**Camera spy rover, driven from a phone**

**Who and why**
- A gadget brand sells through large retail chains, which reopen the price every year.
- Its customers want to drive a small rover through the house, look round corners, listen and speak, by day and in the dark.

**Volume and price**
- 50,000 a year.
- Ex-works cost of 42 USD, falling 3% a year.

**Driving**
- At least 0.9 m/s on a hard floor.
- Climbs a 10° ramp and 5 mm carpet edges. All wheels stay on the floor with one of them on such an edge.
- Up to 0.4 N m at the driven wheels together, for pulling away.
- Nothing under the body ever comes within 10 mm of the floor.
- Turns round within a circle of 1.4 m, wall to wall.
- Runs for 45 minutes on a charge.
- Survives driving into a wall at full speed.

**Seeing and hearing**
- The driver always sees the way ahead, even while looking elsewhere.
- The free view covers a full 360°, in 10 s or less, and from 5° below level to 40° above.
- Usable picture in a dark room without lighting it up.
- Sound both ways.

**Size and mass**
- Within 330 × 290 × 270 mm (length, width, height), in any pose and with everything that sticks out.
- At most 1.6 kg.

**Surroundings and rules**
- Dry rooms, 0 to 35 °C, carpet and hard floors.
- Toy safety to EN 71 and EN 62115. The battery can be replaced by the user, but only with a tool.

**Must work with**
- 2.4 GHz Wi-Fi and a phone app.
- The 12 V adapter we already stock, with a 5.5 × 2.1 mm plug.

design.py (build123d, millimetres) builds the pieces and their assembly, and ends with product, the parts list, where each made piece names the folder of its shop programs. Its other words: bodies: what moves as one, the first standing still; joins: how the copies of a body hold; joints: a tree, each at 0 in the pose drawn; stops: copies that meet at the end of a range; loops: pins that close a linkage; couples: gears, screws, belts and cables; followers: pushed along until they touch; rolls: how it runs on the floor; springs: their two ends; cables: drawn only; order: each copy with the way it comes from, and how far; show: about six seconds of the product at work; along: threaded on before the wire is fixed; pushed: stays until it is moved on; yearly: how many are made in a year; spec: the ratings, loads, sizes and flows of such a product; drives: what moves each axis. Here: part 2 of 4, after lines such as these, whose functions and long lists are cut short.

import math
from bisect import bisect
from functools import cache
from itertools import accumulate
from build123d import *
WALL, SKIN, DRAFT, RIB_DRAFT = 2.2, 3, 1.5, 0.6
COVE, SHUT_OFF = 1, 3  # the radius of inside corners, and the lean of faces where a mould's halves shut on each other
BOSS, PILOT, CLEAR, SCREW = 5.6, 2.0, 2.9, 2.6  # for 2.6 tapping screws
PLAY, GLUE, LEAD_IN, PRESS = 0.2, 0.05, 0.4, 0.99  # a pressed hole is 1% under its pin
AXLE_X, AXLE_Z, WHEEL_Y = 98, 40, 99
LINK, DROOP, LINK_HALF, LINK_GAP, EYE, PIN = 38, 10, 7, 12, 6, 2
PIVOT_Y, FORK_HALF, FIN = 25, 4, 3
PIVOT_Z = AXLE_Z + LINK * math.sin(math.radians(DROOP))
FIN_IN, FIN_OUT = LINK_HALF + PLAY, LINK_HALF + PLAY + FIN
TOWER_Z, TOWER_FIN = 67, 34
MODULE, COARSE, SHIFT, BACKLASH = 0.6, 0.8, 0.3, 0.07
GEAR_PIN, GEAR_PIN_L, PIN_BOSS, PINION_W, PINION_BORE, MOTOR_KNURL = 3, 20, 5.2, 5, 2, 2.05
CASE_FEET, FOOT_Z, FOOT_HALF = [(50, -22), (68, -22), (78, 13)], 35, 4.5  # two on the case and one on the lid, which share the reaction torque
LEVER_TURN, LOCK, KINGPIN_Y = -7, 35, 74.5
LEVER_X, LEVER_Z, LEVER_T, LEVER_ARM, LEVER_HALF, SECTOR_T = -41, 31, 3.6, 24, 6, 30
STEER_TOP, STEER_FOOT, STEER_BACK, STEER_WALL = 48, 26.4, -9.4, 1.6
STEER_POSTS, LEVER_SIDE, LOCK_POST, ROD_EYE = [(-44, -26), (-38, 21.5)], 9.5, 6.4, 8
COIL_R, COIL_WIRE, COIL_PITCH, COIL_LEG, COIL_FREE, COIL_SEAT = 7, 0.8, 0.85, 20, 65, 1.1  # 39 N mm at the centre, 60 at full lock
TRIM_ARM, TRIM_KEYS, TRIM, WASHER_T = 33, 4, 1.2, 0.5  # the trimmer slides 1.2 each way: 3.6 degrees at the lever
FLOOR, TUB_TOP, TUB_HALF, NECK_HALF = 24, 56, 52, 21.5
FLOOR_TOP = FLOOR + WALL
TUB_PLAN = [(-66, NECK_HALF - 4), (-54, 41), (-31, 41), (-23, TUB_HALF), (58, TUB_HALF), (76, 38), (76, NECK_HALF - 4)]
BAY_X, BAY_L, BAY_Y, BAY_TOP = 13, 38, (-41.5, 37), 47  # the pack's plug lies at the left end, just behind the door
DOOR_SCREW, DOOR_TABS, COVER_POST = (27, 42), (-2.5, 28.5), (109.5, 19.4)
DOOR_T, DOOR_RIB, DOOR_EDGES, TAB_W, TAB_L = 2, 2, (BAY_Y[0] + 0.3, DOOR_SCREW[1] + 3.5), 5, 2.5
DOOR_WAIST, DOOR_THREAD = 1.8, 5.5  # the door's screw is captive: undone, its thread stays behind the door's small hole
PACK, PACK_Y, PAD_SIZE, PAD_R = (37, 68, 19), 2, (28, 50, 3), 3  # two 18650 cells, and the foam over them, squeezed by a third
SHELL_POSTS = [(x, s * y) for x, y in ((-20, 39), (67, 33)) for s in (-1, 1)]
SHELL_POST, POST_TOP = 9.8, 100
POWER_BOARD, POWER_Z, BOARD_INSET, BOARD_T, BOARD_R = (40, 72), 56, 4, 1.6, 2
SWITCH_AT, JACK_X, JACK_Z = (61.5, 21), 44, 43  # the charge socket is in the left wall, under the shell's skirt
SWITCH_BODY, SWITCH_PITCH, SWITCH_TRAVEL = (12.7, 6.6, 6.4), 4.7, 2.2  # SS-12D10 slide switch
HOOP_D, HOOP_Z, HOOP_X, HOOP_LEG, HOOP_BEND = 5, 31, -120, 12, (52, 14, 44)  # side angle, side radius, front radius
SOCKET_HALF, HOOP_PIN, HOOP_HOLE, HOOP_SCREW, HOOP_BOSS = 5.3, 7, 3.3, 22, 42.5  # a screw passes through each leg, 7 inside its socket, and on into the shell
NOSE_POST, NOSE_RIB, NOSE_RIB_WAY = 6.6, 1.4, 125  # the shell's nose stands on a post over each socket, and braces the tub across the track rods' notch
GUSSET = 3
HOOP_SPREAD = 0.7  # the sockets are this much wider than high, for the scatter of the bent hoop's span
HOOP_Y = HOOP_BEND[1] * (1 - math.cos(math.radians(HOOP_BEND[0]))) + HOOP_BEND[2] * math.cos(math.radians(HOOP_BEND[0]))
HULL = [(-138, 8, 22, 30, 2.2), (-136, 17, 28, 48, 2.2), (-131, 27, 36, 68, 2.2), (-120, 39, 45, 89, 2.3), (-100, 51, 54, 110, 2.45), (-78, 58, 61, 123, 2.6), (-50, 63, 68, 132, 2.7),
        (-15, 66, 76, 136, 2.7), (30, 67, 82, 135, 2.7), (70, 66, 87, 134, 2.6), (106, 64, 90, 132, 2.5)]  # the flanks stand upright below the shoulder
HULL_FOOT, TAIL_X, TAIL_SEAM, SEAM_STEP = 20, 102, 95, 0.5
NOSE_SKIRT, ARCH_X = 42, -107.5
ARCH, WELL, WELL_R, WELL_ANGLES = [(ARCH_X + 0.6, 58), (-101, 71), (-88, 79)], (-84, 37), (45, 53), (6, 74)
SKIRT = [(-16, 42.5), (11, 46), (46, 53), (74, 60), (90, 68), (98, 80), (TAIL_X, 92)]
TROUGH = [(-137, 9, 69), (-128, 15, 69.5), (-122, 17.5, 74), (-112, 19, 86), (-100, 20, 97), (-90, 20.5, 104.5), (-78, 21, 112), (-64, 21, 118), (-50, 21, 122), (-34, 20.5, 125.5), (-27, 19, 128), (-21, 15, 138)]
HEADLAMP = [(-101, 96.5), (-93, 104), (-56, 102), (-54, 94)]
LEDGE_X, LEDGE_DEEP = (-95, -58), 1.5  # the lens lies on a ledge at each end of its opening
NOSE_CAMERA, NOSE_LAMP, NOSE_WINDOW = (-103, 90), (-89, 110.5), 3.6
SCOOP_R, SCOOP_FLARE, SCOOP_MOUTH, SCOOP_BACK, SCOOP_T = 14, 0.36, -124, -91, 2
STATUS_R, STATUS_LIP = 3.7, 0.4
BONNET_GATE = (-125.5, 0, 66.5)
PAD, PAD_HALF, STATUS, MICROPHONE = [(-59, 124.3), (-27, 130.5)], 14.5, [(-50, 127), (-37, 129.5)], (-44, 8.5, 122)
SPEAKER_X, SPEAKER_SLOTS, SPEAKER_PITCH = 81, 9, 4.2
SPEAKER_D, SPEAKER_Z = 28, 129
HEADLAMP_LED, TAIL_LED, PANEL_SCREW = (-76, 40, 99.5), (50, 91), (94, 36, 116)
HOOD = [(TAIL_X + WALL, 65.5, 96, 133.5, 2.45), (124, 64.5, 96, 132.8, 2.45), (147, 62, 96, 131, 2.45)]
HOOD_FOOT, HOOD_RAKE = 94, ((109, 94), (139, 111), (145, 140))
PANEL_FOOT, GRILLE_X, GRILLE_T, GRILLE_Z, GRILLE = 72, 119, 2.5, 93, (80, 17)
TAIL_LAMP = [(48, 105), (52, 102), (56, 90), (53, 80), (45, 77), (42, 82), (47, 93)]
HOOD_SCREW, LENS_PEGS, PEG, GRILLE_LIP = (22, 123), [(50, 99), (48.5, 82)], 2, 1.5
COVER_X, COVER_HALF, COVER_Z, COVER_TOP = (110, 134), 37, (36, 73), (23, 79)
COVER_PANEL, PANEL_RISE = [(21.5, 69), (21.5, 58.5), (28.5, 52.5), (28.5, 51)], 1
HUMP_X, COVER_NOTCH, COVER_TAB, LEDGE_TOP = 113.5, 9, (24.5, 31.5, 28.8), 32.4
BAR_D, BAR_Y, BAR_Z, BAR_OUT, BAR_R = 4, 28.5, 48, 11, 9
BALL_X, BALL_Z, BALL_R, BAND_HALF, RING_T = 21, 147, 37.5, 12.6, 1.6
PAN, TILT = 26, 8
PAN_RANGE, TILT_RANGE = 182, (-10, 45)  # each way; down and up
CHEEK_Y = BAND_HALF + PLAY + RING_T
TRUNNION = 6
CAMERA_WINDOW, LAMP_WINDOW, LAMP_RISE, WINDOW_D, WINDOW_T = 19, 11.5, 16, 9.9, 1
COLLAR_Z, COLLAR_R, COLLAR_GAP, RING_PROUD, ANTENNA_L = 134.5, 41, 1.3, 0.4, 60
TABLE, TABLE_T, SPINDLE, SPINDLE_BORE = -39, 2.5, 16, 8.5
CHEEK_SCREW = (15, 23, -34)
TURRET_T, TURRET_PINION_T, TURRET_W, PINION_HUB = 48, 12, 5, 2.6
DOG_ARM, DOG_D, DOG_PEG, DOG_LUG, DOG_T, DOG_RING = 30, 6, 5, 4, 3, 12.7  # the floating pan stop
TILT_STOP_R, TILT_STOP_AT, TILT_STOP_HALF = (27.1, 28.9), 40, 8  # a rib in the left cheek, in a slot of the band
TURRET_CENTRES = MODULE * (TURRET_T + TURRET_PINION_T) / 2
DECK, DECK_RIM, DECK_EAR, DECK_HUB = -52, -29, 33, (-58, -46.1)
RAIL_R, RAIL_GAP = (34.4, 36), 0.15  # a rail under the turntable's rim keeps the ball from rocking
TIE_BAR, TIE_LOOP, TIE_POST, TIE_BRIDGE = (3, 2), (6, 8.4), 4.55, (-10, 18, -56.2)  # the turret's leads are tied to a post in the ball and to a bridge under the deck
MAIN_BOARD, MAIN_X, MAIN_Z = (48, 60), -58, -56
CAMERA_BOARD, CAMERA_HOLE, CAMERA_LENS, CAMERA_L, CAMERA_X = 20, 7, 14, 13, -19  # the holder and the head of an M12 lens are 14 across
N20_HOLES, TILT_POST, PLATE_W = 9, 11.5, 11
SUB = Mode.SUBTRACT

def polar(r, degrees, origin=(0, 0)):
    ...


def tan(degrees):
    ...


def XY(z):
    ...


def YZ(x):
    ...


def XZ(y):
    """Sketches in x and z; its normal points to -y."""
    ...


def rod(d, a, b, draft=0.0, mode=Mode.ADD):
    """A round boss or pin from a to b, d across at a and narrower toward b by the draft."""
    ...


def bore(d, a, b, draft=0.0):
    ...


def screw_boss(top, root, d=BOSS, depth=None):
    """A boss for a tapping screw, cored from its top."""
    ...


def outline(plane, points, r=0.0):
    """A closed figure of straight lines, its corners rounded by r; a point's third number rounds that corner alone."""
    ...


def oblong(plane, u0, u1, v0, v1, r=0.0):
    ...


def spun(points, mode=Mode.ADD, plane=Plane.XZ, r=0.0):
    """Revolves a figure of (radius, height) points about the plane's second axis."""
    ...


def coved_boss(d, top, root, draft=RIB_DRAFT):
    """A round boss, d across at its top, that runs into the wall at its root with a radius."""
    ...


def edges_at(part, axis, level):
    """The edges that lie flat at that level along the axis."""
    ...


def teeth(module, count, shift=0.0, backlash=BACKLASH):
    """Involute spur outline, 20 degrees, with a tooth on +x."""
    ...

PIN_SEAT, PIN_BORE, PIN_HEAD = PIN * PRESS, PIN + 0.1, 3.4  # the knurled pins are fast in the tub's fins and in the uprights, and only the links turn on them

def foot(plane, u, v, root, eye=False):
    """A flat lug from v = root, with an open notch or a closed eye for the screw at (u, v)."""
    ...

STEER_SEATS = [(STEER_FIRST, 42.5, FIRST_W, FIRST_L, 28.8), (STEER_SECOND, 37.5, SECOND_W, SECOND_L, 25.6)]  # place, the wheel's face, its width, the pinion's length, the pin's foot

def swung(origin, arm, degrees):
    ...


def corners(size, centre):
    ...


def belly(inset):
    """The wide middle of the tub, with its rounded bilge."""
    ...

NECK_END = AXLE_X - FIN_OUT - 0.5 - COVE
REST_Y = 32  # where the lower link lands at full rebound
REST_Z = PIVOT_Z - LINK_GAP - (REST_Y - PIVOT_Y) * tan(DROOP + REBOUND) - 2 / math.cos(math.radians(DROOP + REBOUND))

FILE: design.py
def axle_fins():
    """About the rear axle, on the right: two fins for the link pins, the taller one for the tower, and the rebound stop."""
    with BuildPart() as fins:
        extrude(oblong(XY(FLOOR), NECK_END - AXLE_X, FIN_OUT + 0.5, NECK_HALF - 3, TOWER_FIN + 0.2), WALL)
        inner, outer, toe = REST_Y - 2, REST_Y, 1.1 * COVE
        wall = [(NECK_HALF - 1, FLOOR), (NECK_HALF - 1, FLOOR_TOP + toe), (NECK_HALF + 0.3, FLOOR_TOP + toe), (NECK_HALF + 0.3, FLOOR_TOP, COVE)]
        stop = [(inner, FLOOR_TOP, COVE), (inner, REST_Z), (outer, REST_Z), (outer, FLOOR_TOP, COVE), (outer + toe, FLOOR_TOP), (outer + toe, FLOOR)]
        extrude(outline(YZ(0), wall + stop), FIN_IN, both=True)
        for way, top, wide in ((1, PIVOT_Z + LINK_GAP + 4, PIVOT_Y + 4.5), (-1, TOWER_Z + 4, TOWER_FIN)):
            extrude(oblong(XY(FLOOR_TOP), way * (FIN_IN - 0.1), way * (FIN_OUT + 0.35), NECK_HALF - 2, wide), top - FLOOR_TOP, taper=0.52)
            root = [(FIN_IN + 1, FLOOR), (FIN_IN + 1, FLOOR_TOP + toe), (FIN_IN - 0.05, FLOOR_TOP + toe), (FIN_IN - 0.05, FLOOR_TOP, COVE), (0, FLOOR_TOP), (0, FLOOR)]
            extrude(outline(XZ(wide - 0.1), [(way * u, *rest) for u, *rest in root]), wide - NECK_HALF)
        for z in (-LINK_GAP, LINK_GAP):
            bore(PIN_SEAT, (-12, PIVOT_Y, PIVOT_Z + z), (12, PIVOT_Y, PIVOT_Z + z))
        bore(CLEAR, (0, PIVOT_Y, TOWER_Z), (-12, PIVOT_Y, TOWER_Z))
    right = fins.part.moved(Pos(AXLE_X, 0, 0))
    rear = [right, right.mirror(Plane.XZ)]
    return rear + [pair.mirror(Plane.YZ) for pair in rear]


HOOP_SCREWS = [(HOOP_X + HOOP_PIN, s * HOOP_Y) for s in (-1, 1)]
JACK_HOLE, PIN_WAY = 8.2, PIN_HEAD + 0.6


def tub_posts():
    """All that stands on the floor, and the holes in it."""
    with BuildPart() as posts:
        for at in SHELL_POSTS[:2]:
            coved_boss(SHELL_POST, (*at, POST_TOP), (*at, FLOOR_TOP), 0.55)
        for at in SHELL_POSTS[2:]:  # these two grow out of the bilge
            rod(SHELL_POST, (*at, POST_TOP), (*at, FLOOR + 1), -0.55)
        for x, y in CASE_FEET[::2]:  # two forks locate the drive by its feet
            extrude(oblong(XY(FLOOR + 1), x - FOOT_HALF - 1.8, x + FOOT_HALF + 1.8, y + 1.2, y + 2.7), FOOT_Z + 1 - FLOOR, taper=RIB_DRAFT)
            extrude(oblong(XY(FOOT_Z - 0.15), x - FOOT_HALF - 0.05, x + FOOT_HALF + 0.05, y - 4, y + 4), 3, taper=-RIB_DRAFT, mode=SUB)
        for at, top in [(at, FOOT_Z) for at in CASE_FEET] + [((LEVER_X, 0), LEVER_Z - 0.1)]:
            screw_boss((*at, top), (*at, FLOOR + 1), depth=top - FLOOR - 1.2)
        for at in STEER_POSTS:
            coved_boss(BOSS, (*at, STEER_TOP), (*at, FLOOR_TOP))
            bore(PILOT + 0.1, (*at, STEER_TOP), (*at, STEER_TOP - 20), RIB_DRAFT)
        for at, face, _, length, _ in STEER_SEATS:
            coved_boss(6.2, (*at, face - length - PLAY), (*at, FLOOR_TOP), 1)
        arbor, seat = 0.88 * (COIL_R - COIL_WIRE / 2), FLOOR_TOP + COIL_SEAT  # for the centring spring; its top steadies the lever
        spun([(4.4, FLOOR + 1), (COIL_R + 1, FLOOR + 1), (COIL_R + 1, seat), (arbor, seat), (arbor - 0.05, LEVER_Z - 0.1), (4.5, LEVER_Z - 0.1)], plane=Plane((LEVER_X, 0, 0), x_dir=(1, 0, 0), z_dir=(0, -1, 0)))
        for s in (-1, 1):
            lock = swung((LEVER_X, 0), (-18, s * (LEVER_SIDE + LOCK_POST / 2 + 0.03)), -s * LOCK)
            screw_boss((*lock, LEVER_Z + LEVER_T), (*lock, FLOOR + 1), LOCK_POST, 8)
            screw_boss((COVER_POST[0], s * COVER_POST[1], COVER_Z[1] - WALL), (COVER_POST[0], s * COVER_POST[1], FLOOR), 2 * SCREW, 8)
        rod(BOSS + 1, (*DOOR_SCREW, FLOOR + 1), (*DOOR_SCREW, FLOOR + 2 * DOOR_THREAD + 3), 1)
    with BuildPart() as holes:
        for at in SHELL_POSTS:
            rod(7.4, (*at, FLOOR), (*at, POST_TOP - WALL), 0.55)
            rod(CLEAR, (*at, POST_TOP - 3), (*at, POST_TOP))
        for at, face, _, _, end in STEER_SEATS:
            rod(GEAR_PIN * PRESS, (*at, end), (*at, face))
        for s in (-1, 1):  # cores the foot of the rear cover's post
            rod(2.8, (COVER_POST[0] + 0.3, s * (COVER_POST[1] + 1), FLOOR), (COVER_POST[0] + 0.3, s * (COVER_POST[1] + 1), LEDGE_TOP - 1), 1)
        rod(CLEAR + 0.1, (*DOOR_SCREW, FLOOR), (*DOOR_SCREW, FLOOR + DOOR_THREAD), RIB_DRAFT)
        rod(PILOT, (*DOOR_SCREW, FLOOR), (*DOOR_SCREW, FLOOR + 2 * DOOR_THREAD + 1.2))
        for at in HOOP_SCREWS:
            for d, top in ((5.4, FLOOR_TOP), (CLEAR, HOOP_BOSS)):
                rod(d, (*at, FLOOR), (*at, top))
        rod(PILOT, (LEVER_X, 0, FLOOR), (LEVER_X, 0, LEVER_Z))
        with BuildSketch(XY(FLOOR)):
            with Locations((LEVER_X - TRIM_ARM, 0)):
                SlotOverall(2 * (TRIM_KEYS + TRIM) + CLEAR - PLAY, CLEAR, rotation=90)
        extrude(amount=WALL)
        rod(JACK_HOLE, (JACK_X, 2 * WALL - TUB_HALF, JACK_Z), (JACK_X, -TUB_HALF, JACK_Z))
        extrude(oblong(XY(FLOOR), SWITCH_AT[0] - 3.6, SWITCH_AT[0] + 3.6, SWITCH_AT[1] - 2, SWITCH_AT[1] + 2), WALL)
    return posts.part, holes.part


def bay_block(wall):
    """The battery's room, or what lies a wall outside it. Its left end leans, as the tool shuts on it in the two windows."""
    left, top = BAY_Y[0] - wall, BAY_TOP + wall
    with BuildPart() as block:
        extrude(oblong(XY(FLOOR), BAY_X - BAY_L / 2 - wall, BAY_X + BAY_L / 2 + wall, left, BAY_Y[1] + wall), top - FLOOR, taper=RIB_DRAFT)
        extrude(outline(YZ(BAY_X), [(left, FLOOR), (left + (top - FLOOR) * tan(SHUT_OFF), top), (left, top)]), BAY_L, both=True, mode=SUB)
        fillet(block.edges() - block.edges().group_by(Axis.Z)[0], COVE + wall / 2)
    return block.part


def bay_room():
    with BuildPart() as room:
        add(bay_block(0))
        extrude(oblong(XY(BAY_TOP - 8), BAY_X - 4, BAY_X + 4, PACK_Y - PACK[1] / 2 - 2.4, PACK_Y - PACK[1] / 2 - 0.6), 9, taper=-RIB_DRAFT, mode=SUB)  # stops the pack
    return room.part


def neck():
    with BuildPart() as channel:
        extrude(oblong(XY(TUB_TOP), -NECK_END - 1, NECK_END + 1, -NECK_HALF, NECK_HALF), FLOOR - TUB_TOP, taper=RIB_DRAFT)
    return channel.part


def tub_middle():
    """The stretch between the axles, where the walls are drafted downward; it ends in two leaning steps."""
    top = NECK_END - (TUB_TOP - FLOOR) * tan(SHUT_OFF)
    with BuildPart() as middle:
        extrude(outline(XZ(0), [(-NECK_END, FLOOR), (NECK_END, FLOOR), (top, TUB_TOP), (-top, TUB_TOP)]), 2 * TUB_HALF, both=True)
    return middle.part


def track_rod_notch():
    with BuildPart() as notch:
        extrude(oblong(XY(28), -72.6, -50.4, -45, 45), TUB_TOP - 28, taper=-SHUT_OFF)
    return notch.part


def tub_pan():
    nose, tail = HOOP_X, AXLE_X + FIN_OUT
    with BuildPart() as pan:
        add(belly(0))
        add(neck())
        with BuildPart():  # both ends are drafted upward, like the fins that stand there
            extrude(oblong(XY(FLOOR), nose - 0.35, tail + 0.35, -NECK_HALF - 0.36, NECK_HALF + 0.36), TUB_TOP - FLOOR, taper=RIB_DRAFT)
            add(tub_middle(), mode=SUB)
        add(belly(WALL), mode=SUB)
        with BuildPart(mode=SUB) as channel:
            extrude(oblong(XY(TUB_TOP), nose + WALL, tail + 5, WALL - NECK_HALF, NECK_HALF - WALL), FLOOR_TOP - TUB_TOP, taper=RIB_DRAFT)
            fillet(channel.edges() - channel.edges().group_by(Axis.Z)[-1], COVE)
        add(track_rod_notch(), mode=SUB)
        cup, low = FIN_OUT - 1, 39  # the notch for the drive cups
        extrude(outline(XZ(0), [(AXLE_X - cup, TUB_TOP), (AXLE_X - cup + 0.4, low), (AXLE_X + cup - 0.4, low), (AXLE_X + cup, TUB_TOP)]), 45, both=True, mode=SUB)
        extrude(oblong(XY(FLOOR), nose - 0.1, -AXLE_X - FIN_IN, -HOOP_Y - SOCKET_HALF - 0.1, HOOP_Y + SOCKET_HALF + 0.1), WALL)
        for s in (-1, 1):
            extrude(oblong(XY(FLOOR_TOP), nose, -AXLE_X - FIN_IN - 0.1, s * (HOOP_Y - SOCKET_HALF), s * (HOOP_Y + SOCKET_HALF)), HOOP_Z + SOCKET_HALF - FLOOR_TOP, taper=RIB_DRAFT)
            coved_boss(NOSE_POST, (nose + HOOP_PIN, s * HOOP_Y, HOOP_BOSS), (nose + HOOP_PIN, s * HOOP_Y, HOOP_Z + SOCKET_HALF))
            # The nose wall runs on as a gusset to the front of each socket, and the fin holds its back
            loft([oblong(XY(z), nose + 0.1 + lean, nose + GUSSET - lean, s * (NECK_HALF - 1), s * y) for z, y, lean in ((FLOOR_TOP, HOOP_Y + SOCKET_HALF - 1, 0), (TUB_TOP - 3, NECK_HALF + 2, 0.3))])
            bore(PIN_WAY, (nose - 1, s * PIVOT_Y, PIVOT_Z - LINK_GAP), (nose + 4, s * PIVOT_Y, PIVOT_Z - LINK_GAP))
            extrude(oblong(XY(FLOOR), tail - 0.7, COVER_X[0] + 2 * WALL + 0.4, s * (NECK_HALF - 0.5), s * (COVER_TAB[1] + 1.5)), LEDGE_TOP - FLOOR, taper=1)  # takes the rear cover's tab
            extrude(oblong(XY(LEDGE_TOP), COVER_X[0] - 0.15, COVER_X[0] + WALL + 0.15, s * (COVER_TAB[0] - 1.2), s * 40), COVER_TAB[2] - 0.3 - LEDGE_TOP, taper=RIB_DRAFT, mode=SUB)
    return pan.part


def hoop_sockets():
    """The floors of the two oval sockets."""
    with BuildSketch(YZ(HOOP_X + HOOP_LEG)) as ovals:
        with Locations((-HOOP_Y, HOOP_Z), (HOOP_Y, HOOP_Z)):
            SlotCenterToCenter(HOOP_SPREAD, HOOP_D + 2 * GLUE)
    return ovals.sketch


def make_chassis_tub():
    """Floor, battery bay, link fins and the posts for everything inside."""
    posts, holes = tub_posts()
    (x, y), long, wide = SWITCH_AT, SWITCH_BODY[0] / 2, SWITCH_BODY[1] / 2
    with BuildPart() as bay:
        add(bay_block(WALL))
        toe = WALL + COVE + 0.1
        extrude(oblong(XY(FLOOR_TOP), BAY_X - BAY_L / 2 - toe, BAY_X + BAY_L / 2 + toe, BAY_Y[0] - toe, BAY_Y[1] + toe, toe), -1)
        fillet(bay.faces().filter_by(Plane.XY).sort_by(Axis.Z)[-2].inner_wires().edges(), COVE)
        for at in corners(POWER_BOARD, BAY_X):
            screw_boss((*at, POWER_Z), (*at, BAY_TOP + 1), depth=7.2)
        for at in DOOR_TABS:  # for the door's tabs and the pack's lead
            extrude(oblong(XY(BAY_TOP + WALL), at - TAB_W / 2 - 0.7, at + TAB_W / 2 + 0.7, BAY_Y[0] - 4, BAY_Y[0] + 4.2), FLOOR - BAY_TOP - WALL, taper=RIB_DRAFT, mode=SUB)
    with BuildPart() as cradle:  # for the switch
        extrude(oblong(XY(FLOOR_TOP), x - long - 1.8, x + long + 1.8, y - wide - 1.8, y + wide + 1.8, COVE), 5, taper=RIB_DRAFT)
        extrude(oblong(XY(FLOOR_TOP), x - long - 3, x + long + 3, y - wide - 3, y + wide + 3), -1)
        fillet(cradle.faces().filter_by(Plane.XY).sort_by(Axis.Z)[-2].inner_wires().edges(), COVE)
        extrude(oblong(XY(FLOOR_TOP + 5), x - long - 0.1, x + long + 0.1, y - wide - 0.1, y + wide + 0.1), -5, taper=RIB_DRAFT, mode=SUB)
    with BuildPart() as sockets:
        extrude(hoop_sockets(), -HOOP_LEG)
    with BuildPart() as tub:
        add([tub_pan(), bay.part, cradle.part, posts, *axle_fins()])
        add([holes, bay_room(), sockets.part], mode=SUB)
        # The walls run with a radius into the hoop's gussets, the belly and the fins, but for where the links' eyes turn
        upright = [(x, s * NECK_HALF, AXLE_Z) for x in (HOOP_X + GUSSET, -AXLE_X - FIN_OUT, FIN_OUT - AXLE_X, TUB_PLAN[-1][0], AXLE_X - FIN_OUT) for s in (-1, 1)]
        fillet([min(tub.edges(), key=lambda edge: (edge @ 0.5 - Vector(at)).length) for at in upright], COVE)
    return tub.part


def make_battery_door():
    """Two tabs hook over the floor, and one screw holds the far end."""
    edge = DOOR_EDGES[0]
    with BuildPart() as door:
        extrude(oblong(XY(FLOOR), BAY_X - BAY_L / 2 - 2, BAY_X + BAY_L / 2 + 2, *DOOR_EDGES, 2), -DOOR_T)
        for x in (-12, 0, 12):
            extrude(oblong(XY(FLOOR), BAY_X + x - 0.6, BAY_X + x + 0.6, -30, 32), DOOR_RIB)
        for x in DOOR_TABS:
            extrude(outline(YZ(x), [(edge + 1.7, FLOOR), (edge + 1.6, FLOOR_TOP + 1.9), (edge - TAB_L, FLOOR_TOP + 1.9), (edge - TAB_L, FLOOR_TOP + 0.1), (edge, FLOOR_TOP + 0.1), (edge, FLOOR)]), TAB_W / 2, both=True)
        bore(DOOR_WAIST + 0.3, (*DOOR_SCREW, FLOOR - DOOR_T), (*DOOR_SCREW, FLOOR))
    return door.part


def make_battery_pad():
    with BuildPart() as pad:
        with BuildSketch():
            RectangleRounded(*PAD_SIZE[:2], PAD_R)
        extrude(amount=PAD_SIZE[2])
    return pad.part


def bent_rod(d, start, heading, moves):
    """A flat bent rod: each move is a straight length, or (angle, radius) to the left."""
    edges, at = [], start
    for move in moves:
        if isinstance(move, tuple):
            centre = polar(move[1], heading + 90, at)
            edges.append(Edge.make_three_point_arc(at, polar(move[1], heading - 90 + move[0] / 2, centre), at := polar(move[1], heading - 90 + move[0], centre)))
            heading += move[0]
        else:
            edges.append(Edge.make_line(at, at := polar(move, heading, at)))
    with BuildPart() as bar:
        with BuildSketch(Plane(edges[0] @ 0, z_dir=edges[0] % 0)):
            Circle(d / 2)
        sweep(path=Wire(edges))
        chamfer(bar.faces().filter_by(GeomType.PLANE).edges(), 0.5)
    return bar.part


HOOP_MOVES = [HOOP_LEG, HOOP_BEND[:2], (180 - 2 * HOOP_BEND[0], HOOP_BEND[2]), HOOP_BEND[:2], HOOP_LEG]
BAR_IN = 8
BAR_MOVES = [BAR_IN + BAR_OUT - BAR_R, (90, BAR_R), 2 * (BAR_Y - BAR_R), (90, BAR_R), BAR_IN + BAR_OUT - BAR_R]


def make_front_hoop():
    with BuildPart() as hoop:
        add(bent_rod(HOOP_D, (HOOP_LEG, HOOP_Y), 180, HOOP_MOVES))
        for s in (-1, 1):
            bore(HOOP_HOLE, (HOOP_PIN, s * HOOP_Y, -HOOP_D), (HOOP_PIN, s * HOOP_Y, HOOP_D))
    return hoop.part


def make_rear_bar():
    return bent_rod(BAR_D, (-BAR_IN, -BAR_Y), 0, BAR_MOVES)


def cover_notch():  # clears the drive case
    front = COVER_X[0]
    with BuildPart() as notch:
        extrude(outline(XY(COVER_Z[0] - 1), [(front, -24), (front + COVER_NOTCH, -23.5), (front + COVER_NOTCH, 23.5), (front, 24)]), 4.5)
    return notch.part


def make_rear_cover():
    (front, back), (low, high) = COVER_X, COVER_Z
    with BuildPart() as cover:
        extrude(oblong(YZ(front), -COVER_HALF, COVER_HALF, low, high, 5), back - front, taper=RIB_DRAFT)
        fillet(cover.edges().group_by(Axis.X)[-1], 3.5)
        with BuildPart() as hump:
            extrude(oblong(YZ(HUMP_X), -COVER_TOP[0], COVER_TOP[0], high - 10, COVER_TOP[1], 3.5), back - HUMP_X - 1, taper=RIB_DRAFT)
            fillet(hump.edges().group_by(Axis.X)[-1], 2.5)
        extrude(oblong(YZ(front), 2 - COVER_TOP[0], COVER_TOP[0] - 2, high + 0.1, COVER_TOP[1] - 2, 1.5), back - front - 3.5, taper=RIB_DRAFT, mode=SUB)
        with BuildPart(mode=SUB) as room:
            extrude(oblong(YZ(front), WALL - COVER_HALF, COVER_HALF - WALL, low + WALL, high - WALL, 2.8), back - front - WALL, taper=RIB_DRAFT)
            fillet(room.edges().group_by(Axis.X)[-1], 1.3)
        add(cover_notch(), mode=SUB)
        extrude(outline(YZ(back), COVER_PANEL + [(-y, z) for y, z in COVER_PANEL[::-1]]), PANEL_RISE, taper=30)
        with BuildSketch(YZ(back + PANEL_RISE)):
            with Locations((0, 60)), GridLocations(6.5, 0, 6, 1):
                SlotOverall(16, 4.8, rotation=90)
                SlotOverall(13, 1.8, rotation=90, mode=SUB)
        extrude(amount=-1.2, mode=SUB)
        for s in (-1, 1):
            extrude(oblong(YZ(front), s * COVER_TAB[0], s * COVER_TAB[1], COVER_TAB[2], low + 1), WALL)
            rod(BAR_D + 3.6, (back - 1, s * BAR_Y, BAR_Z), (back - BAR_IN - 1.6, s * BAR_Y, BAR_Z), 1)
            bore(BAR_D + 0.22, (back, s * BAR_Y, BAR_Z), (back - BAR_IN, s * BAR_Y, BAR_Z), 0.55)
            foot(Plane((0, 0, high - WALL), x_dir=(0, -1, 0)), s * COVER_POST[1], COVER_POST[0], front + 3)
    return cover.part


# Shell: lofted through arches, in the car's frame

def arch(x, half, shoulder, crown, full, foot=HULL_FOOT):
    """The section at x: drafted flanks up to the shoulder, and a superellipse over them."""
    flank = [(half, foot + (shoulder - foot) * k / 50) for k in range(50)]
    top = [(half * math.cos(t) ** (2 / full), shoulder + (crown - shoulder) * math.sin(t) ** (2 / full)) for t in (k * math.pi / 400 for k in range(200))]
    fine = [Vector(x, y * (1 - tan(DRAFT) * (z - foot) / 60), z) for y, z in flank + top + [(0, crown)]]
    run = [0, *accumulate((b - a).length for a, b in zip(fine, fine[1:]))]
    spots = [(bisect(run, s := run[-1] * k / 9) - 1, s) for k in range(9)]
    side = [fine[i] + (fine[i + 1] - fine[i]) * ((s - run[i]) / (run[i + 1] - run[i])) for i, s in spots]
    return closed(side + [fine[-1]] + [Vector(x, -p.Y, p.Z) for p in side[::-1]])


def closed(points):
    return Wire([Edge.make_spline(points, parameters=list(range(len(points)))), Edge.make_line(points[-1], points[0])])


def even(rows, count=22):
    """Rows at even steps, on curves that pass through the given ones and never overshoot them."""
    steps = [math.hypot(b[0] - a[0], max(abs(v - u) for u, v in zip(a[1:], b[1:]))) for a, b in zip(rows, rows[1:])]
    rates = [[(v - u) / h for u, v in zip(a, b)] for a, b, h in zip(rows, rows[1:], steps)]
    slopes = [rates[0], *([2 * p * q / (p + q) if p * q > 0 else 0 for p, q in zip(a, b)] for a, b in zip(rates, rates[1:])), rates[-1]]
    out = []
    for i in range(count):
        s, k = i * sum(steps) / (count - 1), 0
        while k < len(steps) - 1 and s > steps[k]:
            s, k = s - steps[k], k + 1
        t, h = s / steps[k], steps[k]
        out.append([(1 + 2 * t) * (1 - t) ** 2 * a + t * (1 - t) ** 2 * h * p + t * t * (3 - 2 * t) * b + t * t * (t - 1) * h * q for a, b, p, q in zip(rows[k], rows[k + 1], slopes[k], slopes[k + 1])])
    return out


def sloped(rows):
    """Each row with the rate at which its sizes change along x."""
    near = [(rows[max(k - 1, 0)], rows[min(k + 1, len(rows) - 1)]) for k in range(len(rows))]
    return [(row, [(v - u) / (b[0] - a[0]) for u, v in zip(a, b)]) for row, (a, b) in zip(rows, near)]


@cache
def hull(wall=0.0):
    """The shell's outer body, or what lies a wall inside it."""
    sections = []
    for (x, half, shoulder, crown, full), rate in sloped(even(HULL)):
        ahead, down = wall * rate[3] / math.hypot(1, rate[3]), wall / math.hypot(1, rate[3])
        sections.append(arch(x + ahead, half + rate[1] * ahead - wall * math.hypot(1, rate[1]), shoulder, crown - down, full, HULL_FOOT - wall))
    return Solid.make_loft(sections)


@cache
def trough(wall=0.0):
    """The hollow in the bonnet, or what lies a wall outside it."""
    sections = []
    for (x, half, floor), rate in sloped(even(TROUGH, 20)):
        ahead, down = wall * rate[2] / math.hypot(1, rate[2]), wall / math.hypot(1, rate[2])
        side = [(f * (half + 0.7 * wall), floor - down + 9 * f ** 6) for f in (1.2, 1.13, 1.05, 0.94, 0.78, 0.55, 0.28)]
        sections.append(closed([Vector(x + ahead, y, z) for y, z in side + [(0, floor - down)] + [(-y, z) for y, z in side[::-1]]]))
    return Solid.make_loft(sections)


BALL_AXIS = Plane((BALL_X, 0, 0), x_dir=(1, 0, 0), z_dir=(0, -1, 0))
DECK_SCREWS = [(a * DECK_EAR, b * DECK_EAR) for a in (-1, 1) for b in (-1, 1)]


@cache
def shell_skin():
    with BuildPart() as skin:
        add(hull())
        with BuildSketch(BALL_AXIS):
            with BuildLine():
                flare = ThreePointArc((COLLAR_R + 0.1, 131), (42.6, 125.5), (48, 118))
                Polyline(flare @ 1, (0, 118), (0, COLLAR_Z), (COLLAR_R - 0.8, COLLAR_Z), (COLLAR_R, COLLAR_Z - 0.8), flare @ 0)
            make_face()
        revolve(axis=Axis((BALL_X, 0, 0), (0, 0, 1)))
        with BuildPart(mode=SUB):  # the skin steps down at a seam ahead of the hood
            extrude(outline(XZ(0), [(TAIL_SEAM + 1.2, 0), (TAIL_X + 10, 0), (TAIL_X + 10, 140), (TAIL_SEAM - 0.4, 140)]), 80, both=True)
            add(hull(SEAM_STEP), mode=SUB)
    return skin.part


@cache
def shell_room():
    """The room inside, with the turret's well, less the bosses that hang in it."""
    with BuildPart() as fittings:
        hung = [(*at, POST_TOP) for at in SHELL_POSTS] + [(BALL_X + x, y, BALL_Z + DECK_RIM) for x, y in DECK_SCREWS] + [(PANEL_SCREW[0], s * PANEL_SCREW[1], PANEL_SCREW[2]) for s in (-1, 1)]
        for x, y, z in hung + [(*at, HOOP_BOSS) for at in HOOP_SCREWS]:
            screw_boss((x, y, z), (x, y, 133), depth=min(133 - z, 23))
        for x, y in HOOP_SCREWS:  # a rib ties each boss in the nose squarely to the wall
            toe = Plane((x, y, HOOP_BOSS + COVE)).rotated((0, 0, math.copysign(NOSE_RIB_WAY, y)))
            extrude(oblong(toe, SCREW, 2 * BOSS, -NOSE_RIB / 2, NOSE_RIB / 2), 35, taper=-RIB_DRAFT)
        rod(SPEAKER_D + 3.4, (SPEAKER_X, 0, SPEAKER_Z - 3), (SPEAKER_X, 0, 136), -1)
        bore(SPEAKER_D + 0.25, (SPEAKER_X, 0, SPEAKER_Z - 3), (SPEAKER_X, 0, SPEAKER_Z), 1)
        bore(SPEAKER_D - 2, (SPEAKER_X, 0, SPEAKER_Z), (SPEAKER_X, 0, 136), 1)
    with BuildPart() as room:
        add(hull(SKIN))
        spun([(0, 116), (45.5, 116), (40.4, 124.5), (BALL_R + COLLAR_GAP + 0.1, 130), (BALL_R + COLLAR_GAP - 0.1, 139), (0, 139)], plane=BALL_AXIS)
        add(fittings.part, mode=SUB)
    return room.part


@cache
def under_skirt():
    """All that lies below the shell's lower edge and behind its tail."""
    (inner, outer), (low, high) = WELL_R, WELL_ANGLES
    well = [polar(outer + GLUE, a, WELL) for a in (high, (low + high) / 2, low)]
    with BuildPart() as below:
        with BuildSketch(Plane.XZ):
            with BuildLine():
                Spline(*ARCH, polar(inner, high, WELL))
                Line(polar(inner, high, WELL), well[0])
                ThreePointArc(*well)
                Spline(well[2], *SKIRT)
                Polyline(SKIRT[-1], (TAIL_X, 200), (200, 200), (200, 0), (-200, 0), (-200, NOSE_SKIRT), (ARCH_X, NOSE_SKIRT), ARCH[0])
            make_face()
        extrude(amount=100, both=True)
    return below.part


@cache
def lamp_window(side, gap=0.0):
    """The headlamp's opening, which widens outward, less its two ledges."""
    with BuildPart() as window:
        face = offset(outline(XZ(side * 70), HEADLAMP, 0.8), 0.4 - gap, mode=Mode.PRIVATE)
        extrude(face, side * 48, taper=1)
        with BuildPart(mode=SUB):
            for end, x in zip((-1, 1), LEDGE_X):
                extrude(oblong(XZ(side * 70), x + end * (0.5 - gap), x + end * 12, 88, 110), side * 50, taper=-1)
            add(hull(LEDGE_DEEP - gap), mode=Mode.INTERSECT)
    return window.part


def speaker_slots():
    """The outermost two lie beside the speaker's seat, and go right through the roof too."""
    with BuildPart() as slots:
        for low, pitch, count in ((SPEAKER_Z + 1, SPEAKER_PITCH, SPEAKER_SLOTS - 2), (SPEAKER_Z, SPEAKER_PITCH * (SPEAKER_SLOTS - 1), 2)):
            with BuildSketch(XY(low)):
                with Locations((SPEAKER_X, 0)), GridLocations(0, pitch, 1, count):
                    SlotOverall(9, 1.8)
            extrude(amount=8)
    return slots.part


def make_shell():
    with BuildPart() as shell:
        add(shell_skin())
        for hollow in (shell_room(), under_skirt(), trough(WALL + GLUE), speaker_slots(), lamp_window(-1), lamp_window(1)):
            add(hollow, mode=SUB)
    return shell.part


def pad(inset):
    """The raised pad under the status lamps."""
    (x0, z0), (x1, z1) = PAD
    with BuildPart() as block:
        extrude(oblong(XY(112), x0 + inset, x1 - inset, inset - PAD_HALF, PAD_HALF - inset, 3 - inset), 22, taper=2)
        extrude(outline(XZ(0), [(x0, z0 - inset), (x1, z1 - inset), (x1, 140), (x0, 140)]), 20, both=True, mode=SUB)
    return block.part


@cache
def bonnet_hollow():
    """The trough, less what stands in it: pad, lamp rings, lamp tube and two rows of blocks."""
    x, z = NOSE_LAMP
    floor = [row[::2] for row in even(TROUGH, 400)]
    height = lambda at: floor[bisect(floor, [at])][1]
    with BuildPart() as hollow:
        add(trough())
        add(pad(0), mode=SUB)
        extrude(oblong(XY(121), PAD[0][0] - 1, STATUS[0][0], -1.6, 1.6), 6.5)
        for at, top in STATUS:
            bore(11, (at, 0, 118), (at, 0, top - STATUS_LIP), 3)
            rod(8, (at, 0, top - STATUS_LIP), (at, 0, top + 2), -3)
        with BuildSketch(YZ(x)):
            with BuildLine():
                top = ThreePointArc((-5.9, z + 0.2), (0, z + 5.9), (5.9, z + 0.2))
                Polyline(top @ 1, (6.3, z - 9), (-6.3, z - 9), top @ 0)
            make_face()
        extrude(amount=26, mode=SUB)
        for k in range(5):
            a, b = x + 5.6 * k, x + 5.6 * k + 4.4
            for y in (-8.5, 14.5):
                extrude(outline(XZ(y), [(a - 0.15, height(a) - 1.5), (a, height(a) + 3), (b, height(b) + 2.6), (b + 0.15, height(b) - 1.5)]), 6, mode=SUB)
    return hollow.part


@cache
def bonnet_back():
    """The insert's underside, cored below the pad and the lamp tube."""
    x, z = NOSE_LAMP
    with BuildPart() as back:
        add(trough(WALL))
        add(pad(2), mode=SUB)
        rod(2.6, BONNET_GATE, Vector(BONNET_GATE) + (0, 0, 3), -3)
        extrude(oblong(XY(98), x + 10, x + 20, -3.3, 3.3), z + 2.6 - 98, taper=1, mode=SUB)
        rod(8.6, (*MICROPHONE[:2], MICROPHONE[2] - 1), (*MICROPHONE[:2], 127), -1)
        bore(6.15, (*MICROPHONE[:2], MICROPHONE[2] - 1), (*MICROPHONE[:2], MICROPHONE[2] + 2.7), RIB_DRAFT)
    return back.part


def bonnet_bores():
    """Along x, for the camera scoop and the infrared lamp."""
    x, z = NOSE_LAMP
    with BuildPart() as bores:
        rod(2 * SCOOP_R + 2 * GLUE, (SCOOP_BACK + 4, 0, NOSE_CAMERA[1]), (-170, 0, NOSE_CAMERA[1]), -RIB_DRAFT)
        spun([(0, -80), (4.8, -80), (4.7, 0), (3.05, 2.5), (2.95, 10.2), (2.6, 10.2), (2.55, 11.5), (0, 11.5)], plane=Plane((x, 0, z), x_dir=(0, 0, 1), z_dir=(0, 1, 0)))
    return bores.part


def bonnet_holes():
    with BuildPart() as holes:
        for x, top in STATUS:
            rod(6.6, (x, 0, 118), (x, 0, top + 1))
        rod(1.6, MICROPHONE, (*MICROPHONE[:2], 130))
    return holes.part


def make_bonnet_insert():
    with BuildPart() as insert:
        add(bonnet_back())
        add(hull(), mode=Mode.INTERSECT)
        for hollow in (bonnet_hollow(), bonnet_bores(), bonnet_holes()):
            add(hollow, mode=SUB)
    return insert.part


NOSE_AXIS = Plane((0, 0, NOSE_CAMERA[1]), x_dir=(0, 0, 1), z_dir=(0, 1, 0))
NOSE_BOARD_X, NOSE_GATE = SCOOP_BACK + 7.7, 12

def scoop_rib(side):
    """Along the scoop's flank. Cut off by the insert's sloping underside, the two set the camera's depth and its horizon."""
    z = NOSE_CAMERA[1]
    with BuildPart() as rib:
        extrude(oblong(YZ(SCOOP_MOUTH), side * (SCOOP_R - 1), side * (SCOOP_R + 2.4), z - 1.2, z + 1.2), SCOOP_BACK + SCOOP_T - SCOOP_MOUTH, taper=RIB_DRAFT)
    return rib.part


def make_nose_bezel():
    """The scoop, with the camera's barrel standing in it; its mouth follows the trough's floor."""
    x, z = NOSE_CAMERA
    back, ring = SCOOP_BACK + SCOOP_T, CAMERA_LENS / 2 + 0.15
    with BuildPart() as bezel:
        spun([(SCOOP_R, back), (SCOOP_R + SCOOP_FLARE, SCOOP_MOUTH), (SCOOP_R - 1.2, SCOOP_MOUTH), (SCOOP_R - SCOOP_T, SCOOP_BACK), (ring, SCOOP_BACK), (ring + 0.1, back)], plane=NOSE_AXIS)
        extrude(outline(XZ(0), [(-130, 82), (-100, 112), (-130, 112)]), 20, both=True, mode=SUB)
        add(trough(-0.5), mode=SUB)
        with BuildPart():
            add([scoop_rib(s) for s in (-1, 1)])
            add(trough(WALL + GLUE), mode=SUB)
        spun([(8.7, SCOOP_BACK + 1), (8.4, x), (7, x), (5, x + 2.5), (5, x + NOSE_WINDOW), (3.6, x + NOSE_WINDOW), (3.6, x + 5.4), (ring - 0.07, x + 5.4), (ring, SCOOP_BACK + 1)], plane=NOSE_AXIS)
        rod(2.4, (back - 0.5, 0, z - NOSE_GATE), (NOSE_BOARD_X, 0, z - NOSE_GATE), 1)  # takes the gate, clear of the camera's board
        for s in (-1, 1):
            screw_boss((NOSE_BOARD_X, s * CAMERA_HOLE, z + s * CAMERA_HOLE), (back - 0.5, s * CAMERA_HOLE, z + s * CAMERA_HOLE), 5.2)
            bore(PILOT, (back, s * CAMERA_HOLE, z + s * CAMERA_HOLE), (SCOOP_BACK + 0.7, s * CAMERA_HOLE, z + s * CAMERA_HOLE))
    return bezel.part


def make_camera_window():
    with BuildPart() as pane:
        Cylinder(WINDOW_D / 2, WINDOW_T, align=(Align.CENTER, Align.CENTER, Align.MIN))
    return pane.part


def make_status_lens():
    """Its rim's top is z = 0; a 3 mm lamp goes in from below."""
    with BuildPart() as lens:
        spun([(0, 0.5), (2.4, 0.3), (STATUS_R, 0), (STATUS_R, -STATUS_LIP), (3.25, -STATUS_LIP), (3.2, -5.2), (1.56, -5.2), (1.52, -0.9), (0, -0.9)])
    return lens.part


def headlamp_back(side):
    """The room behind the lens, less the socket for its lamp."""
    x, y, z = HEADLAMP_LED
    with BuildPart() as room:
        add(hull(SKIN))
        bore(5.6, (x, side * y, z), (x, side * 60, z), -1)
        rod(3.1, (x, side * (y - 1), z), (x, side * (y + 4.6), z))
    return room.part


LENS_PROUD = 0.4


def headlamp(side):
    """A strip that follows the flank."""
    with BuildPart() as lens:
        add(lamp_window(side, GLUE))
        add(hull(-LENS_PROUD), mode=Mode.INTERSECT)
        add(headlamp_back(side), mode=SUB)
    return lens.part


def make_left_headlamp():
    return headlamp(-1)


def make_right_headlamp():
    return headlamp(1)


FAIRING_ROOT, FAIRING_WAIST = 47, 56  # from the centre line


def make_right_fairing():
    """Lines the back of the wheel arch, and flares out of the flank in three steps."""
    (inner, outer), (low, high) = WELL_R, WELL_ANGLES
    start = Plane((WELL[0], 0, WELL[1])).rotated((0, 2 - low, 0))
    sector = lambda y, inset: outline(XZ(y), [WELL, polar(80, low + inset, WELL), polar(80, high - inset, WELL)])
    step = lambda out: [(30, 30), (60, 37), (out, 0.7 * out - 4), (out * 0.68 + 18, 68), (out * 0.15 + 50, 90), (30, 90)]

    def band(points, out):
        with BuildPart() as ring:
            revolve(outline(start, points), Axis(start.origin, (0, -1, 0)), high - low + 4)
            with BuildSketch(YZ(-80)):
                with BuildLine():
                    edge = Spline(*step(out)[2:5])
                    Polyline(edge @ 1, step(out)[5], *step(out)[:2], edge @ 0)
                make_face()
            extrude(amount=60, mode=Mode.INTERSECT)
        return ring.part

    with BuildPart() as fairing:
        add(band([(inner + 0.15, FAIRING_ROOT), (outer - 0.15, FAIRING_ROOT), (outer, FAIRING_WAIST), (outer - 0.4, 85), (inner + 0.4, 85), (inner, FAIRING_WAIST)], 67))
        add(band([(inner + 3.2, 50), (inner + 4.9, 50), (inner + 4.65, 85), (inner + 3.45, 85)], 72))
        add(band([(outer - 2.2, FAIRING_WAIST), (outer, FAIRING_WAIST), (outer - 0.4, 85), (outer - 1.9, 85)], 79))
        extrude(sector(FAIRING_WAIST, 0), 30, both=True, taper=RIB_DRAFT, mode=Mode.INTERSECT)
        with BuildPart(mode=SUB):
            add(band([(inner + 1.9, 45), (outer - 1.9, 45), (outer - 2.25, 75), (inner + 2.25, 75)], 64).moved(Pos(0, -1.5, 0)))
            extrude(sector(43, 2.2), -30, taper=RIB_DRAFT, mode=Mode.INTERSECT)
    return fairing.part


def make_left_fairing():
    with BuildPart() as fairing:
        add(mirror(make_right_fairing(), Plane.XZ, mode=Mode.PRIVATE))
    return fairing.part


def stadium(plane, grow=0.0):
    with BuildSketch(plane) as slot:
        with Locations((0, GRILLE_Z)):
            SlotOverall(GRILLE[0] + 2 * grow, GRILLE[1] + 2 * grow)
    return slot.sketch


def make_tail_panel():
    """Closes the shell; it stands back from the skin all round, which leaves the seam's groove."""
    back, (_, half, shoulder, crown, full) = TAIL_X + WALL, HULL[-1]
    web = (GRILLE_X - 9, GRILLE_X - 7)  # the floor behind the grille
    with BuildPart() as panel:
        extrude(Face(arch(TAIL_X, half - 0.9, shoulder, crown - 0.9, full)), WALL, dir=(1, 0, 0))
        extrude(outline(YZ(TAIL_X), [(-53, PANEL_FOOT), (53, PANEL_FOOT), (64, 97), (64, 140), (-64, 140), (-64, 97)]), WALL, mode=Mode.INTERSECT)
        extrude(stadium(YZ(back), -0.4), GRILLE_X - GRILLE_T - back, taper=1)
        fillet(panel.faces().filter_by(Plane.YZ).sort_by(Axis.X)[1].inner_wires().edges(), COVE)
        extrude(stadium(YZ(TAIL_X), -2.2), web[0] - TAIL_X, taper=1, mode=SUB)
        extrude(stadium(YZ(GRILLE_X - GRILLE_T), -2.4), web[1] - GRILLE_X + GRILLE_T, taper=1, mode=SUB)
        fillet([edge for x in web for edge in edges_at(panel, Axis.X, x)], COVE)
        for s in (-1, 1):
            loft([oblong(YZ(x), s * 17 - half, s * 17 + half, GRILLE_Z + 7.5, top) for x, half, top in ((back, 1, 114), (GRILLE_X - 4, 0.85, 104))])
            bore(CLEAR, (TAIL_X, s * HOOD_SCREW[0], HOOD_SCREW[1]), (back, s * HOOD_SCREW[0], HOOD_SCREW[1]))
            bore(3.1, (TAIL_X, s * TAIL_LED[0], TAIL_LED[1]), (back, s * TAIL_LED[0], TAIL_LED[1]))
            foot(Plane((0, 0, PANEL_SCREW[2] - WALL), x_dir=(0, -1, 0)), s * PANEL_SCREW[1], PANEL_SCREW[0], TAIL_X + 1, eye=True)
            for y, z in LENS_PEGS:
                bore(PEG + 2 * GLUE, (TAIL_X, s * y, z), (back, s * y, z))
    return panel.part


def make_grille():
    lip = YZ(GRILLE_X - GRILLE_T - GRILLE_LIP)
    with BuildPart() as grille:
        extrude(stadium(YZ(GRILLE_X - GRILLE_T)), GRILLE_T)
        extrude(stadium(YZ(GRILLE_X - GRILLE_T), -2.6), GRILLE_T, mode=SUB)
        fillet(grille.edges().group_by(Axis.X)[-1], 1)
        with BuildPart():  # a lip locates it in the panel's mouth
            extrude(stadium(lip, -2.5), GRILLE_LIP + 1)
            extrude(stadium(lip, -3.5), GRILLE_LIP + 1, mode=SUB)
        extrude(oblong(lip, -2.5, 2.5, GRILLE_Z - 5.9, GRILLE_Z + 5.9), GRILLE_LIP + 1.4)
    return grille.part


def make_right_tail_lens():
    with BuildPart() as lens:
        extrude(outline(YZ(TAIL_X + WALL), TAIL_LAMP, 1.5), 4.5, taper=3)
        bore(4.4, (TAIL_X + WALL, *TAIL_LED), (TAIL_X + WALL + 2.6, *TAIL_LED), 3)
        for at in LENS_PEGS:
            rod(PEG, (TAIL_X + WALL, *at), (TAIL_X + 0.2, *at), 1)
    return lens.part


def make_left_tail_lens():
    with BuildPart() as lens:
        add(mirror(make_right_tail_lens(), Plane.XZ, mode=Mode.PRIVATE))
    return lens.part


def hood(wall):
    """The tail hood's body, raked back from its foot; with a wall, the room in it."""
    (x0, z0), (x1, z1), (x2, z2) = HOOD_RAKE
    with BuildPart() as body:
        add(Solid.make_loft([arch(x - wall, half - wall, shoulder, crown - wall, full, HOOD_FOOT - 4) for x, half, shoulder, crown, full in HOOD]))
        edge = [(TAIL_X - 8, z0 - 1 - wall), (x0 - 3.8 * wall, z0 - wall), (x1 - 0.9 * wall, z1 + 0.65 * wall), (x2 - wall, z2), (TAIL_X - 8, z2)]
        extrude(outline(XZ(0), edge), 80, both=True, mode=Mode.INTERSECT)
        for s in (-1, 1) if wall else ():
            y, z = s * HOOD_SCREW[0], HOOD_SCREW[1]
            bore(2 * SCREW, (TAIL_X + WALL, y, z), (x2, y, z), -RIB_DRAFT)
            rod(PILOT + 0.15, (TAIL_X + 1, y, z), (TAIL_X + 13, y, z), RIB_DRAFT)
    return body.part


def hood_mouth():
    with BuildPart() as mouth:
        loft([Face(arch(x, half, 92, crown, 2.9, 86)) for x, half, crown in ((TAIL_X - 1, 60, 119), (170, 61, 120))], ruled=True)
    return mouth.part


def make_tail_hood():
    with BuildPart() as cowl:
        add(hood(0))
        add(hood(SKIN), mode=SUB)
        add(hood_mouth(), mode=SUB)
    return cowl.part


# Turret: about the ball's centre, looking along -x, tilting about y

TABLE_UNDER, CLIP_Z, PAN_PEG, LUG_PILOT = TABLE - TABLE_T, DECK_HUB[0] - PLAY, 11, 6.5
CLIP_BORE, CLIP_T, CLIP_GROOVE, SPINDLE_END = 15.2, 1, 1.1, CLIP_Z - 3.6  # DIN 471 for a 16 mm shaft
DECK_R = (BALL_R + 2.9, BALL_R + 3.3)  # at the floor and at the rim
BAND_IN, WEB, CHEEK_DRAFT, WINDOW_ENDS = 33.3, 2 - BAND_HALF, 0.26, (-28, -23)
SHELF = [(x, s * y) for s in (-1, 1) for x, y in ((MAIN_X - MAIN_BOARD[0] / 2, MAIN_BOARD[1] / 2), (MAIN_X + MAIN_BOARD[0] / 2 - BOARD_INSET, MAIN_BOARD[1] / 2), (-23, 15))[::-s]]


def apart(d, other):
    """Degrees between two pegs that touch on the pan stop's circle."""
    return 2 * math.degrees(math.asin((d + other) / 4 / DOG_ARM))


DOG_SWING = PAN_RANGE - 180 + apart(DOG_D, DOG_PEG)


def make_pan_stop():
    """Floats round the deck's hub. The turntable's peg carries it from one lug to the other, which allows just over one turn and no more."""
    top = TABLE_UNDER - 0.7 - DECK - WALL
    with BuildPart() as dog:
        with BuildSketch():
            Circle(DOG_RING)
            add(oblong(Plane.XY, -2.6, 2.6, 0, DOG_ARM))
            Circle(10.6, mode=SUB)
        extrude(amount=DOG_T)
        rod(DOG_D, (0, DOG_ARM, 0), (0, DOG_ARM, top), RIB_DRAFT)
        bore(2.4, (0, DOG_ARM, top), (0, DOG_ARM, 1.5), 1)
    return dog.part


def tie_window():
    """Through the deck's floor, down to the bar of the bridge."""
    x, y, z = TIE_BRIDGE
    with BuildPart() as window:
        extrude(oblong(XY(z + TIE_BAR[1]), x - 2.5, x + 2.5, y - 3, y + 3), DECK + WALL - z - TIE_BAR[1], taper=-SHUT_OFF)
    return window.part


def over_shelf():
    """The room above the shelf, which opens the well's wall."""
    with BuildPart() as room:
        extrude(outline(XY(DECK + WALL), SHELF), DECK_RIM - DECK - WALL, taper=-SHUT_OFF)
    return room.part


def make_pan_deck():
    """The well under the roof: bearing for the spindle, seat for the pan motor, shelf for the main board."""
    floor = DECK + WALL
    with BuildPart() as deck:
        spun([(0, DECK), (DECK_R[0], DECK), (DECK_R[1], DECK_RIM), (BALL_R + 1.3, DECK_RIM), (BALL_R + 0.9, floor, COVE), (0, floor)])
        spun([(0, DECK_HUB[0]), (10.3, DECK_HUB[0]), (10.5, DECK, COVE), (12, DECK), (12, floor), (10.4, floor), (10.3, DECK_HUB[1]), (0, DECK_HUB[1])])
        spun([(0, DECK_HUB[0]), (SPINDLE / 2 + 0.08, DECK_HUB[0]), (SPINDLE / 2 + 0.2, DECK_HUB[1]), (0, DECK_HUB[1])], SUB)
        add(over_shelf(), mode=SUB)
        (inner, outer), top, toe = RAIL_R, TABLE_UNDER - RAIL_GAP, COVE + 0.2
        spun([(inner - toe, DECK + 1), (outer + toe, DECK + 1), (outer + toe, floor), (outer + 0.1, floor, COVE), (outer, top), (inner, top), (inner - 0.1, floor, COVE), (inner - toe, floor)])
        with BuildSketch(XY(DECK)):
            add(outline(Plane.XY, SHELF, 2))
            Circle(BALL_R, mode=SUB)
            with Locations((MAIN_X - 3, 0)):
                RectangleRounded(24, 36, 4, mode=SUB)
        extrude(amount=WALL)
        for at in corners(MAIN_BOARD, MAIN_X):
            rod(BOSS, (*at, DECK), (*at, MAIN_Z), 1)
            rod(BOSS, (*at, DECK), (*at, MAIN_Z + 9), 1)
            bore(PILOT + 0.1, (*at, MAIN_Z), (*at, MAIN_Z + 7.2), RIB_DRAFT)
        with BuildSketch(XY(DECK_RIM - WALL)):
            for at in DECK_SCREWS:
                add(SlotCenterPoint((at[0] * 0.9, at[1] * 0.9), at, 9, mode=Mode.PRIVATE))
            Circle(BALL_R + 2, mode=SUB)
            with Locations(*DECK_SCREWS):
                Circle(CLEAR / 2, mode=SUB)
        extrude(amount=WALL)
        for at in DECK_SCREWS[::3]:  # two cups take the shell's bosses, and centre the deck under the collar
            rod(BOSS + 2.6, (*at, DECK_RIM), (*at, DECK_RIM + 1.6), 3)
            bore(BOSS + 0.12, (*at, DECK_RIM), (*at, DECK_RIM + 1.6), -1)
        x, y, z = TIE_BRIDGE
        extrude(oblong(XY(DECK), x - 4.5, x + 4.5, y - TIE_BAR[0] / 2, y + TIE_BAR[0] / 2), z - DECK, taper=RIB_DRAFT)
        add(tie_window(), mode=SUB)
        n20_holes(Plane((0, -TURRET_CENTRES, DECK)))
        for s in (-1, 1):
            at = polar(DOG_ARM, 90 + s * (DOG_SWING + apart(DOG_D, DOG_LUG)))
            rod(DOG_LUG, (*at, floor), (*at, floor + DOG_T))
    return deck.part


def n20_holes(plane):
    for x, d in ((0, 4.2), (-N20_HOLES / 2, 1.8), (N20_HOLES / 2, 1.8)):
        bore(d, plane.from_local_coords((x, 0, 0)), plane.from_local_coords((x, 0, WALL)))


def make_turntable():
    """Floor of the ball, with the hollow spindle, whose mouths are eased for the leads."""
    x, y, z = CHEEK_SCREW
    end, inside = SPINDLE_END, SPINDLE_BORE / 2
    with BuildPart() as table:
        spun([(inside + 1.2, TABLE), (BALL_R, TABLE), (BALL_R, TABLE_UNDER), (SPINDLE / 2 + 0.14, TABLE_UNDER), (SPINDLE / 2 - 0.04, CLIP_Z), (CLIP_BORE / 2, CLIP_Z), (CLIP_BORE / 2, CLIP_Z - CLIP_GROOVE),
              (SPINDLE / 2 - 0.04, CLIP_Z - CLIP_GROOVE), (SPINDLE / 2 - 0.06, end + 0.6), (SPINDLE / 2 - 0.7, end), (inside + 1, end), (inside, end + 1), (inside + 0.25, TABLE - 1)])
        extrude(oblong(XY(TABLE - 1), -TIE_BAR[0] / 2, TIE_BAR[0] / 2, TIE_POST, TIE_POST + TIE_BAR[1]), 8, taper=RIB_DRAFT)
        rod(DOG_PEG, (0, -DOG_ARM, TABLE_UNDER), (0, -DOG_ARM, DECK + WALL + DOG_T + 0.8), RIB_DRAFT)
        for a in (-1, 1):
            rod(2.6, (a * PAN_PEG, 0, TABLE_UNDER), (a * PAN_PEG, 0, TABLE_UNDER - 3), 1)
            for s in (-1, 1):
                extrude(oblong(XY(TABLE), a * x - 2.7, a * x + 2.7, s * (CHEEK_Y + 1), s * y), z + 2.6 - TABLE, taper=RIB_DRAFT)
                bore(PILOT, (a * x, s * y, z), (a * x, s * (y - LUG_PILOT), z))
    return table.part


def make_pan_wheel():
    """The spindle centres it; two pegs drive it through radial slots."""
    width = TABLE_UNDER - DECK_HUB[1] - 0.1
    with BuildPart() as wheel:
        extrude(teeth(MODULE, TURRET_T, -SHIFT), -width)
        bore(SPINDLE + 0.4, (0, 0, 0), (0, 0, -width))
        with BuildSketch():
            with PolarLocations(PAN_PEG, 2):
                SlotOverall(3.1, 2.7)
        extrude(amount=-width, mode=SUB)
    return wheel.part


def d_shaft(plane, grow):
    with BuildSketch(plane) as section:
        Circle(1.5 + grow)
        with Locations((2 + grow, 0)):
            Rectangle(2, 4, mode=SUB)
    return section.sketch


def make_turret_pinion():
    """Keyed by the shaft's flat, and shut in between the motor's seat and the turntable or band."""
    with BuildPart() as pinion:
        extrude(teeth(MODULE, TURRET_PINION_T, SHIFT), TURRET_W)
        rod(5, (0, 0, 0), (0, 0, -PINION_HUB))
        extrude(d_shaft(XY(-PINION_HUB), -0.03), TURRET_W + PINION_HUB, mode=SUB)
    return pinion.part


def dome(r, low):
    """A half ball on a cylinder."""
    with BuildPart() as body:
        with BuildSketch(Plane.XZ):
            with BuildLine():
                top = CenterArc((0, 0), r, 0, 90)
                Polyline(top @ 1, (0, low), (r, low), top @ 0)
            make_face()
        revolve(axis=Axis.Z)
    return body.part.rotate(Axis.Z, -90)


def tilt_stop(root):
    """The rib, from its tip in the band's slot out to y = root."""
    (inner, outer), at, half = TILT_STOP_R, 180 - TILT_STOP_AT, TILT_STOP_HALF - 0.05
    with BuildPart() as rib:
        extrude(outline(XZ(-WEB), [polar(inner, at - half), polar(outer, at - half), polar(outer, at + half), polar(inner, at + half)]), -WEB - root, taper=-RIB_DRAFT)
    return rib.part


def screw_well(side):
    """Its foot leans with the draft of the turntable's lug, so that the screw pulls the cheek upright."""
    x, y, z = CHEEK_SCREW
    with BuildPart() as well:
        rod(8.8, (side * x, y - PLAY, z), (side * x, 40, z), -1)
        split(bisect_by=Plane((0, y, TABLE), z_dir=(0, 1, tan(RIB_DRAFT))))
    return well.part


def cheek_room(motor):
    """The room in the cheek on +y, less its screw wells and motor posts."""
    with BuildPart() as room:
        add(dome(BALL_R - 2, TABLE - 1))
        extrude(oblong(XZ(CHEEK_Y - 1), -40, 40, -45, 40), 60, mode=SUB)
        for a in (-1, 1):
            add(screw_well(a), mode=SUB)
            if motor:
                bore(2 * SCREW, (TURRET_CENTRES, 0, a * TILT_POST), (TURRET_CENTRES, 40, a * TILT_POST), -RIB_DRAFT)
        if not motor:
            add(tilt_stop(30), mode=SUB)
    return room.part


def cheek(motor):
    x, y, z = CHEEK_SCREW
    with BuildPart() as cap:
        add(dome(BALL_R, TABLE))
        extrude(oblong(XZ(CHEEK_Y), -40, 40, -45, 40), 60, mode=SUB)
        add(cheek_room(motor), mode=SUB)
        extrude(outline(YZ(0), [(CHEEK_Y, TABLE), (40, TABLE + CHEEK_DRAFT), (40, TABLE - 1), (CHEEK_Y, TABLE - 1)]), 40, both=True, mode=SUB)
        spun([(1.4, BALL_R - 1), (4.4, BALL_R - 1), (4.1, BAND_HALF + PLAY), (TRUNNION / 2, BAND_HALF + PLAY), (TRUNNION / 2 - 0.06, BAND_HALF - 5 + LEAD_IN), (TRUNNION / 2 - LEAD_IN, BAND_HALF - 5), (1.75, BAND_HALF - 5)], plane=Plane.XY)
        for a in (-1, 1):
            bore(5.4, (a * x, y + WALL, z), (a * x, 40, z), -1)
            bore(CLEAR, (a * x, y - PLAY, z), (a * x, 40, z))
            if motor:
                screw_boss((TURRET_CENTRES, 0, a * TILT_POST), (TURRET_CENTRES, CHEEK_Y, a * TILT_POST), 2 * SCREW, 12)
        if not motor:
            add(tilt_stop(CHEEK_Y + 1))
    return cap.part


def make_right_cheek():
    return cheek(True)


def make_left_cheek():
    """Drawn on +y like the right one, and turned round in the ball."""
    return cheek(False)


RING_LIP = 1.2  # the lip that locates the ring in the cheek
RING_LIP_R = math.sqrt((BALL_R - 2 - GLUE) ** 2 - (CHEEK_Y + RING_LIP) ** 2)


def make_glide_ring():
    """The raised lime strip on each cheek's rim; it closes the gap to the band."""
    r = math.sqrt((BALL_R + RING_PROUD) ** 2 - CHEEK_Y ** 2)
    with BuildPart() as ring:
        for outer, height in ((r, RING_T), (RING_LIP_R, -RING_LIP)):
            with BuildSketch(XZ(CHEEK_Y)):
                for radius, mode in ((outer, Mode.ADD), (RING_LIP_R - RING_LIP, SUB)):
                    with Locations((0, -25)):
                        SlotCenterToCenter(50, 2 * radius, rotation=90, mode=mode)
                add(oblong(Plane.XY, -40, 40, -90, -24), mode=SUB)
            extrude(amount=height)
    return ring.part


ANTENNA_WAY = Vector(-math.sin(math.radians(TILT)), 0, math.cos(math.radians(TILT)))
ANTENNA_SEAT, ANTENNA_FOOT = BALL_R - 0.5, 6
KEY_END, KEY_HALF = -27.5, 0.8
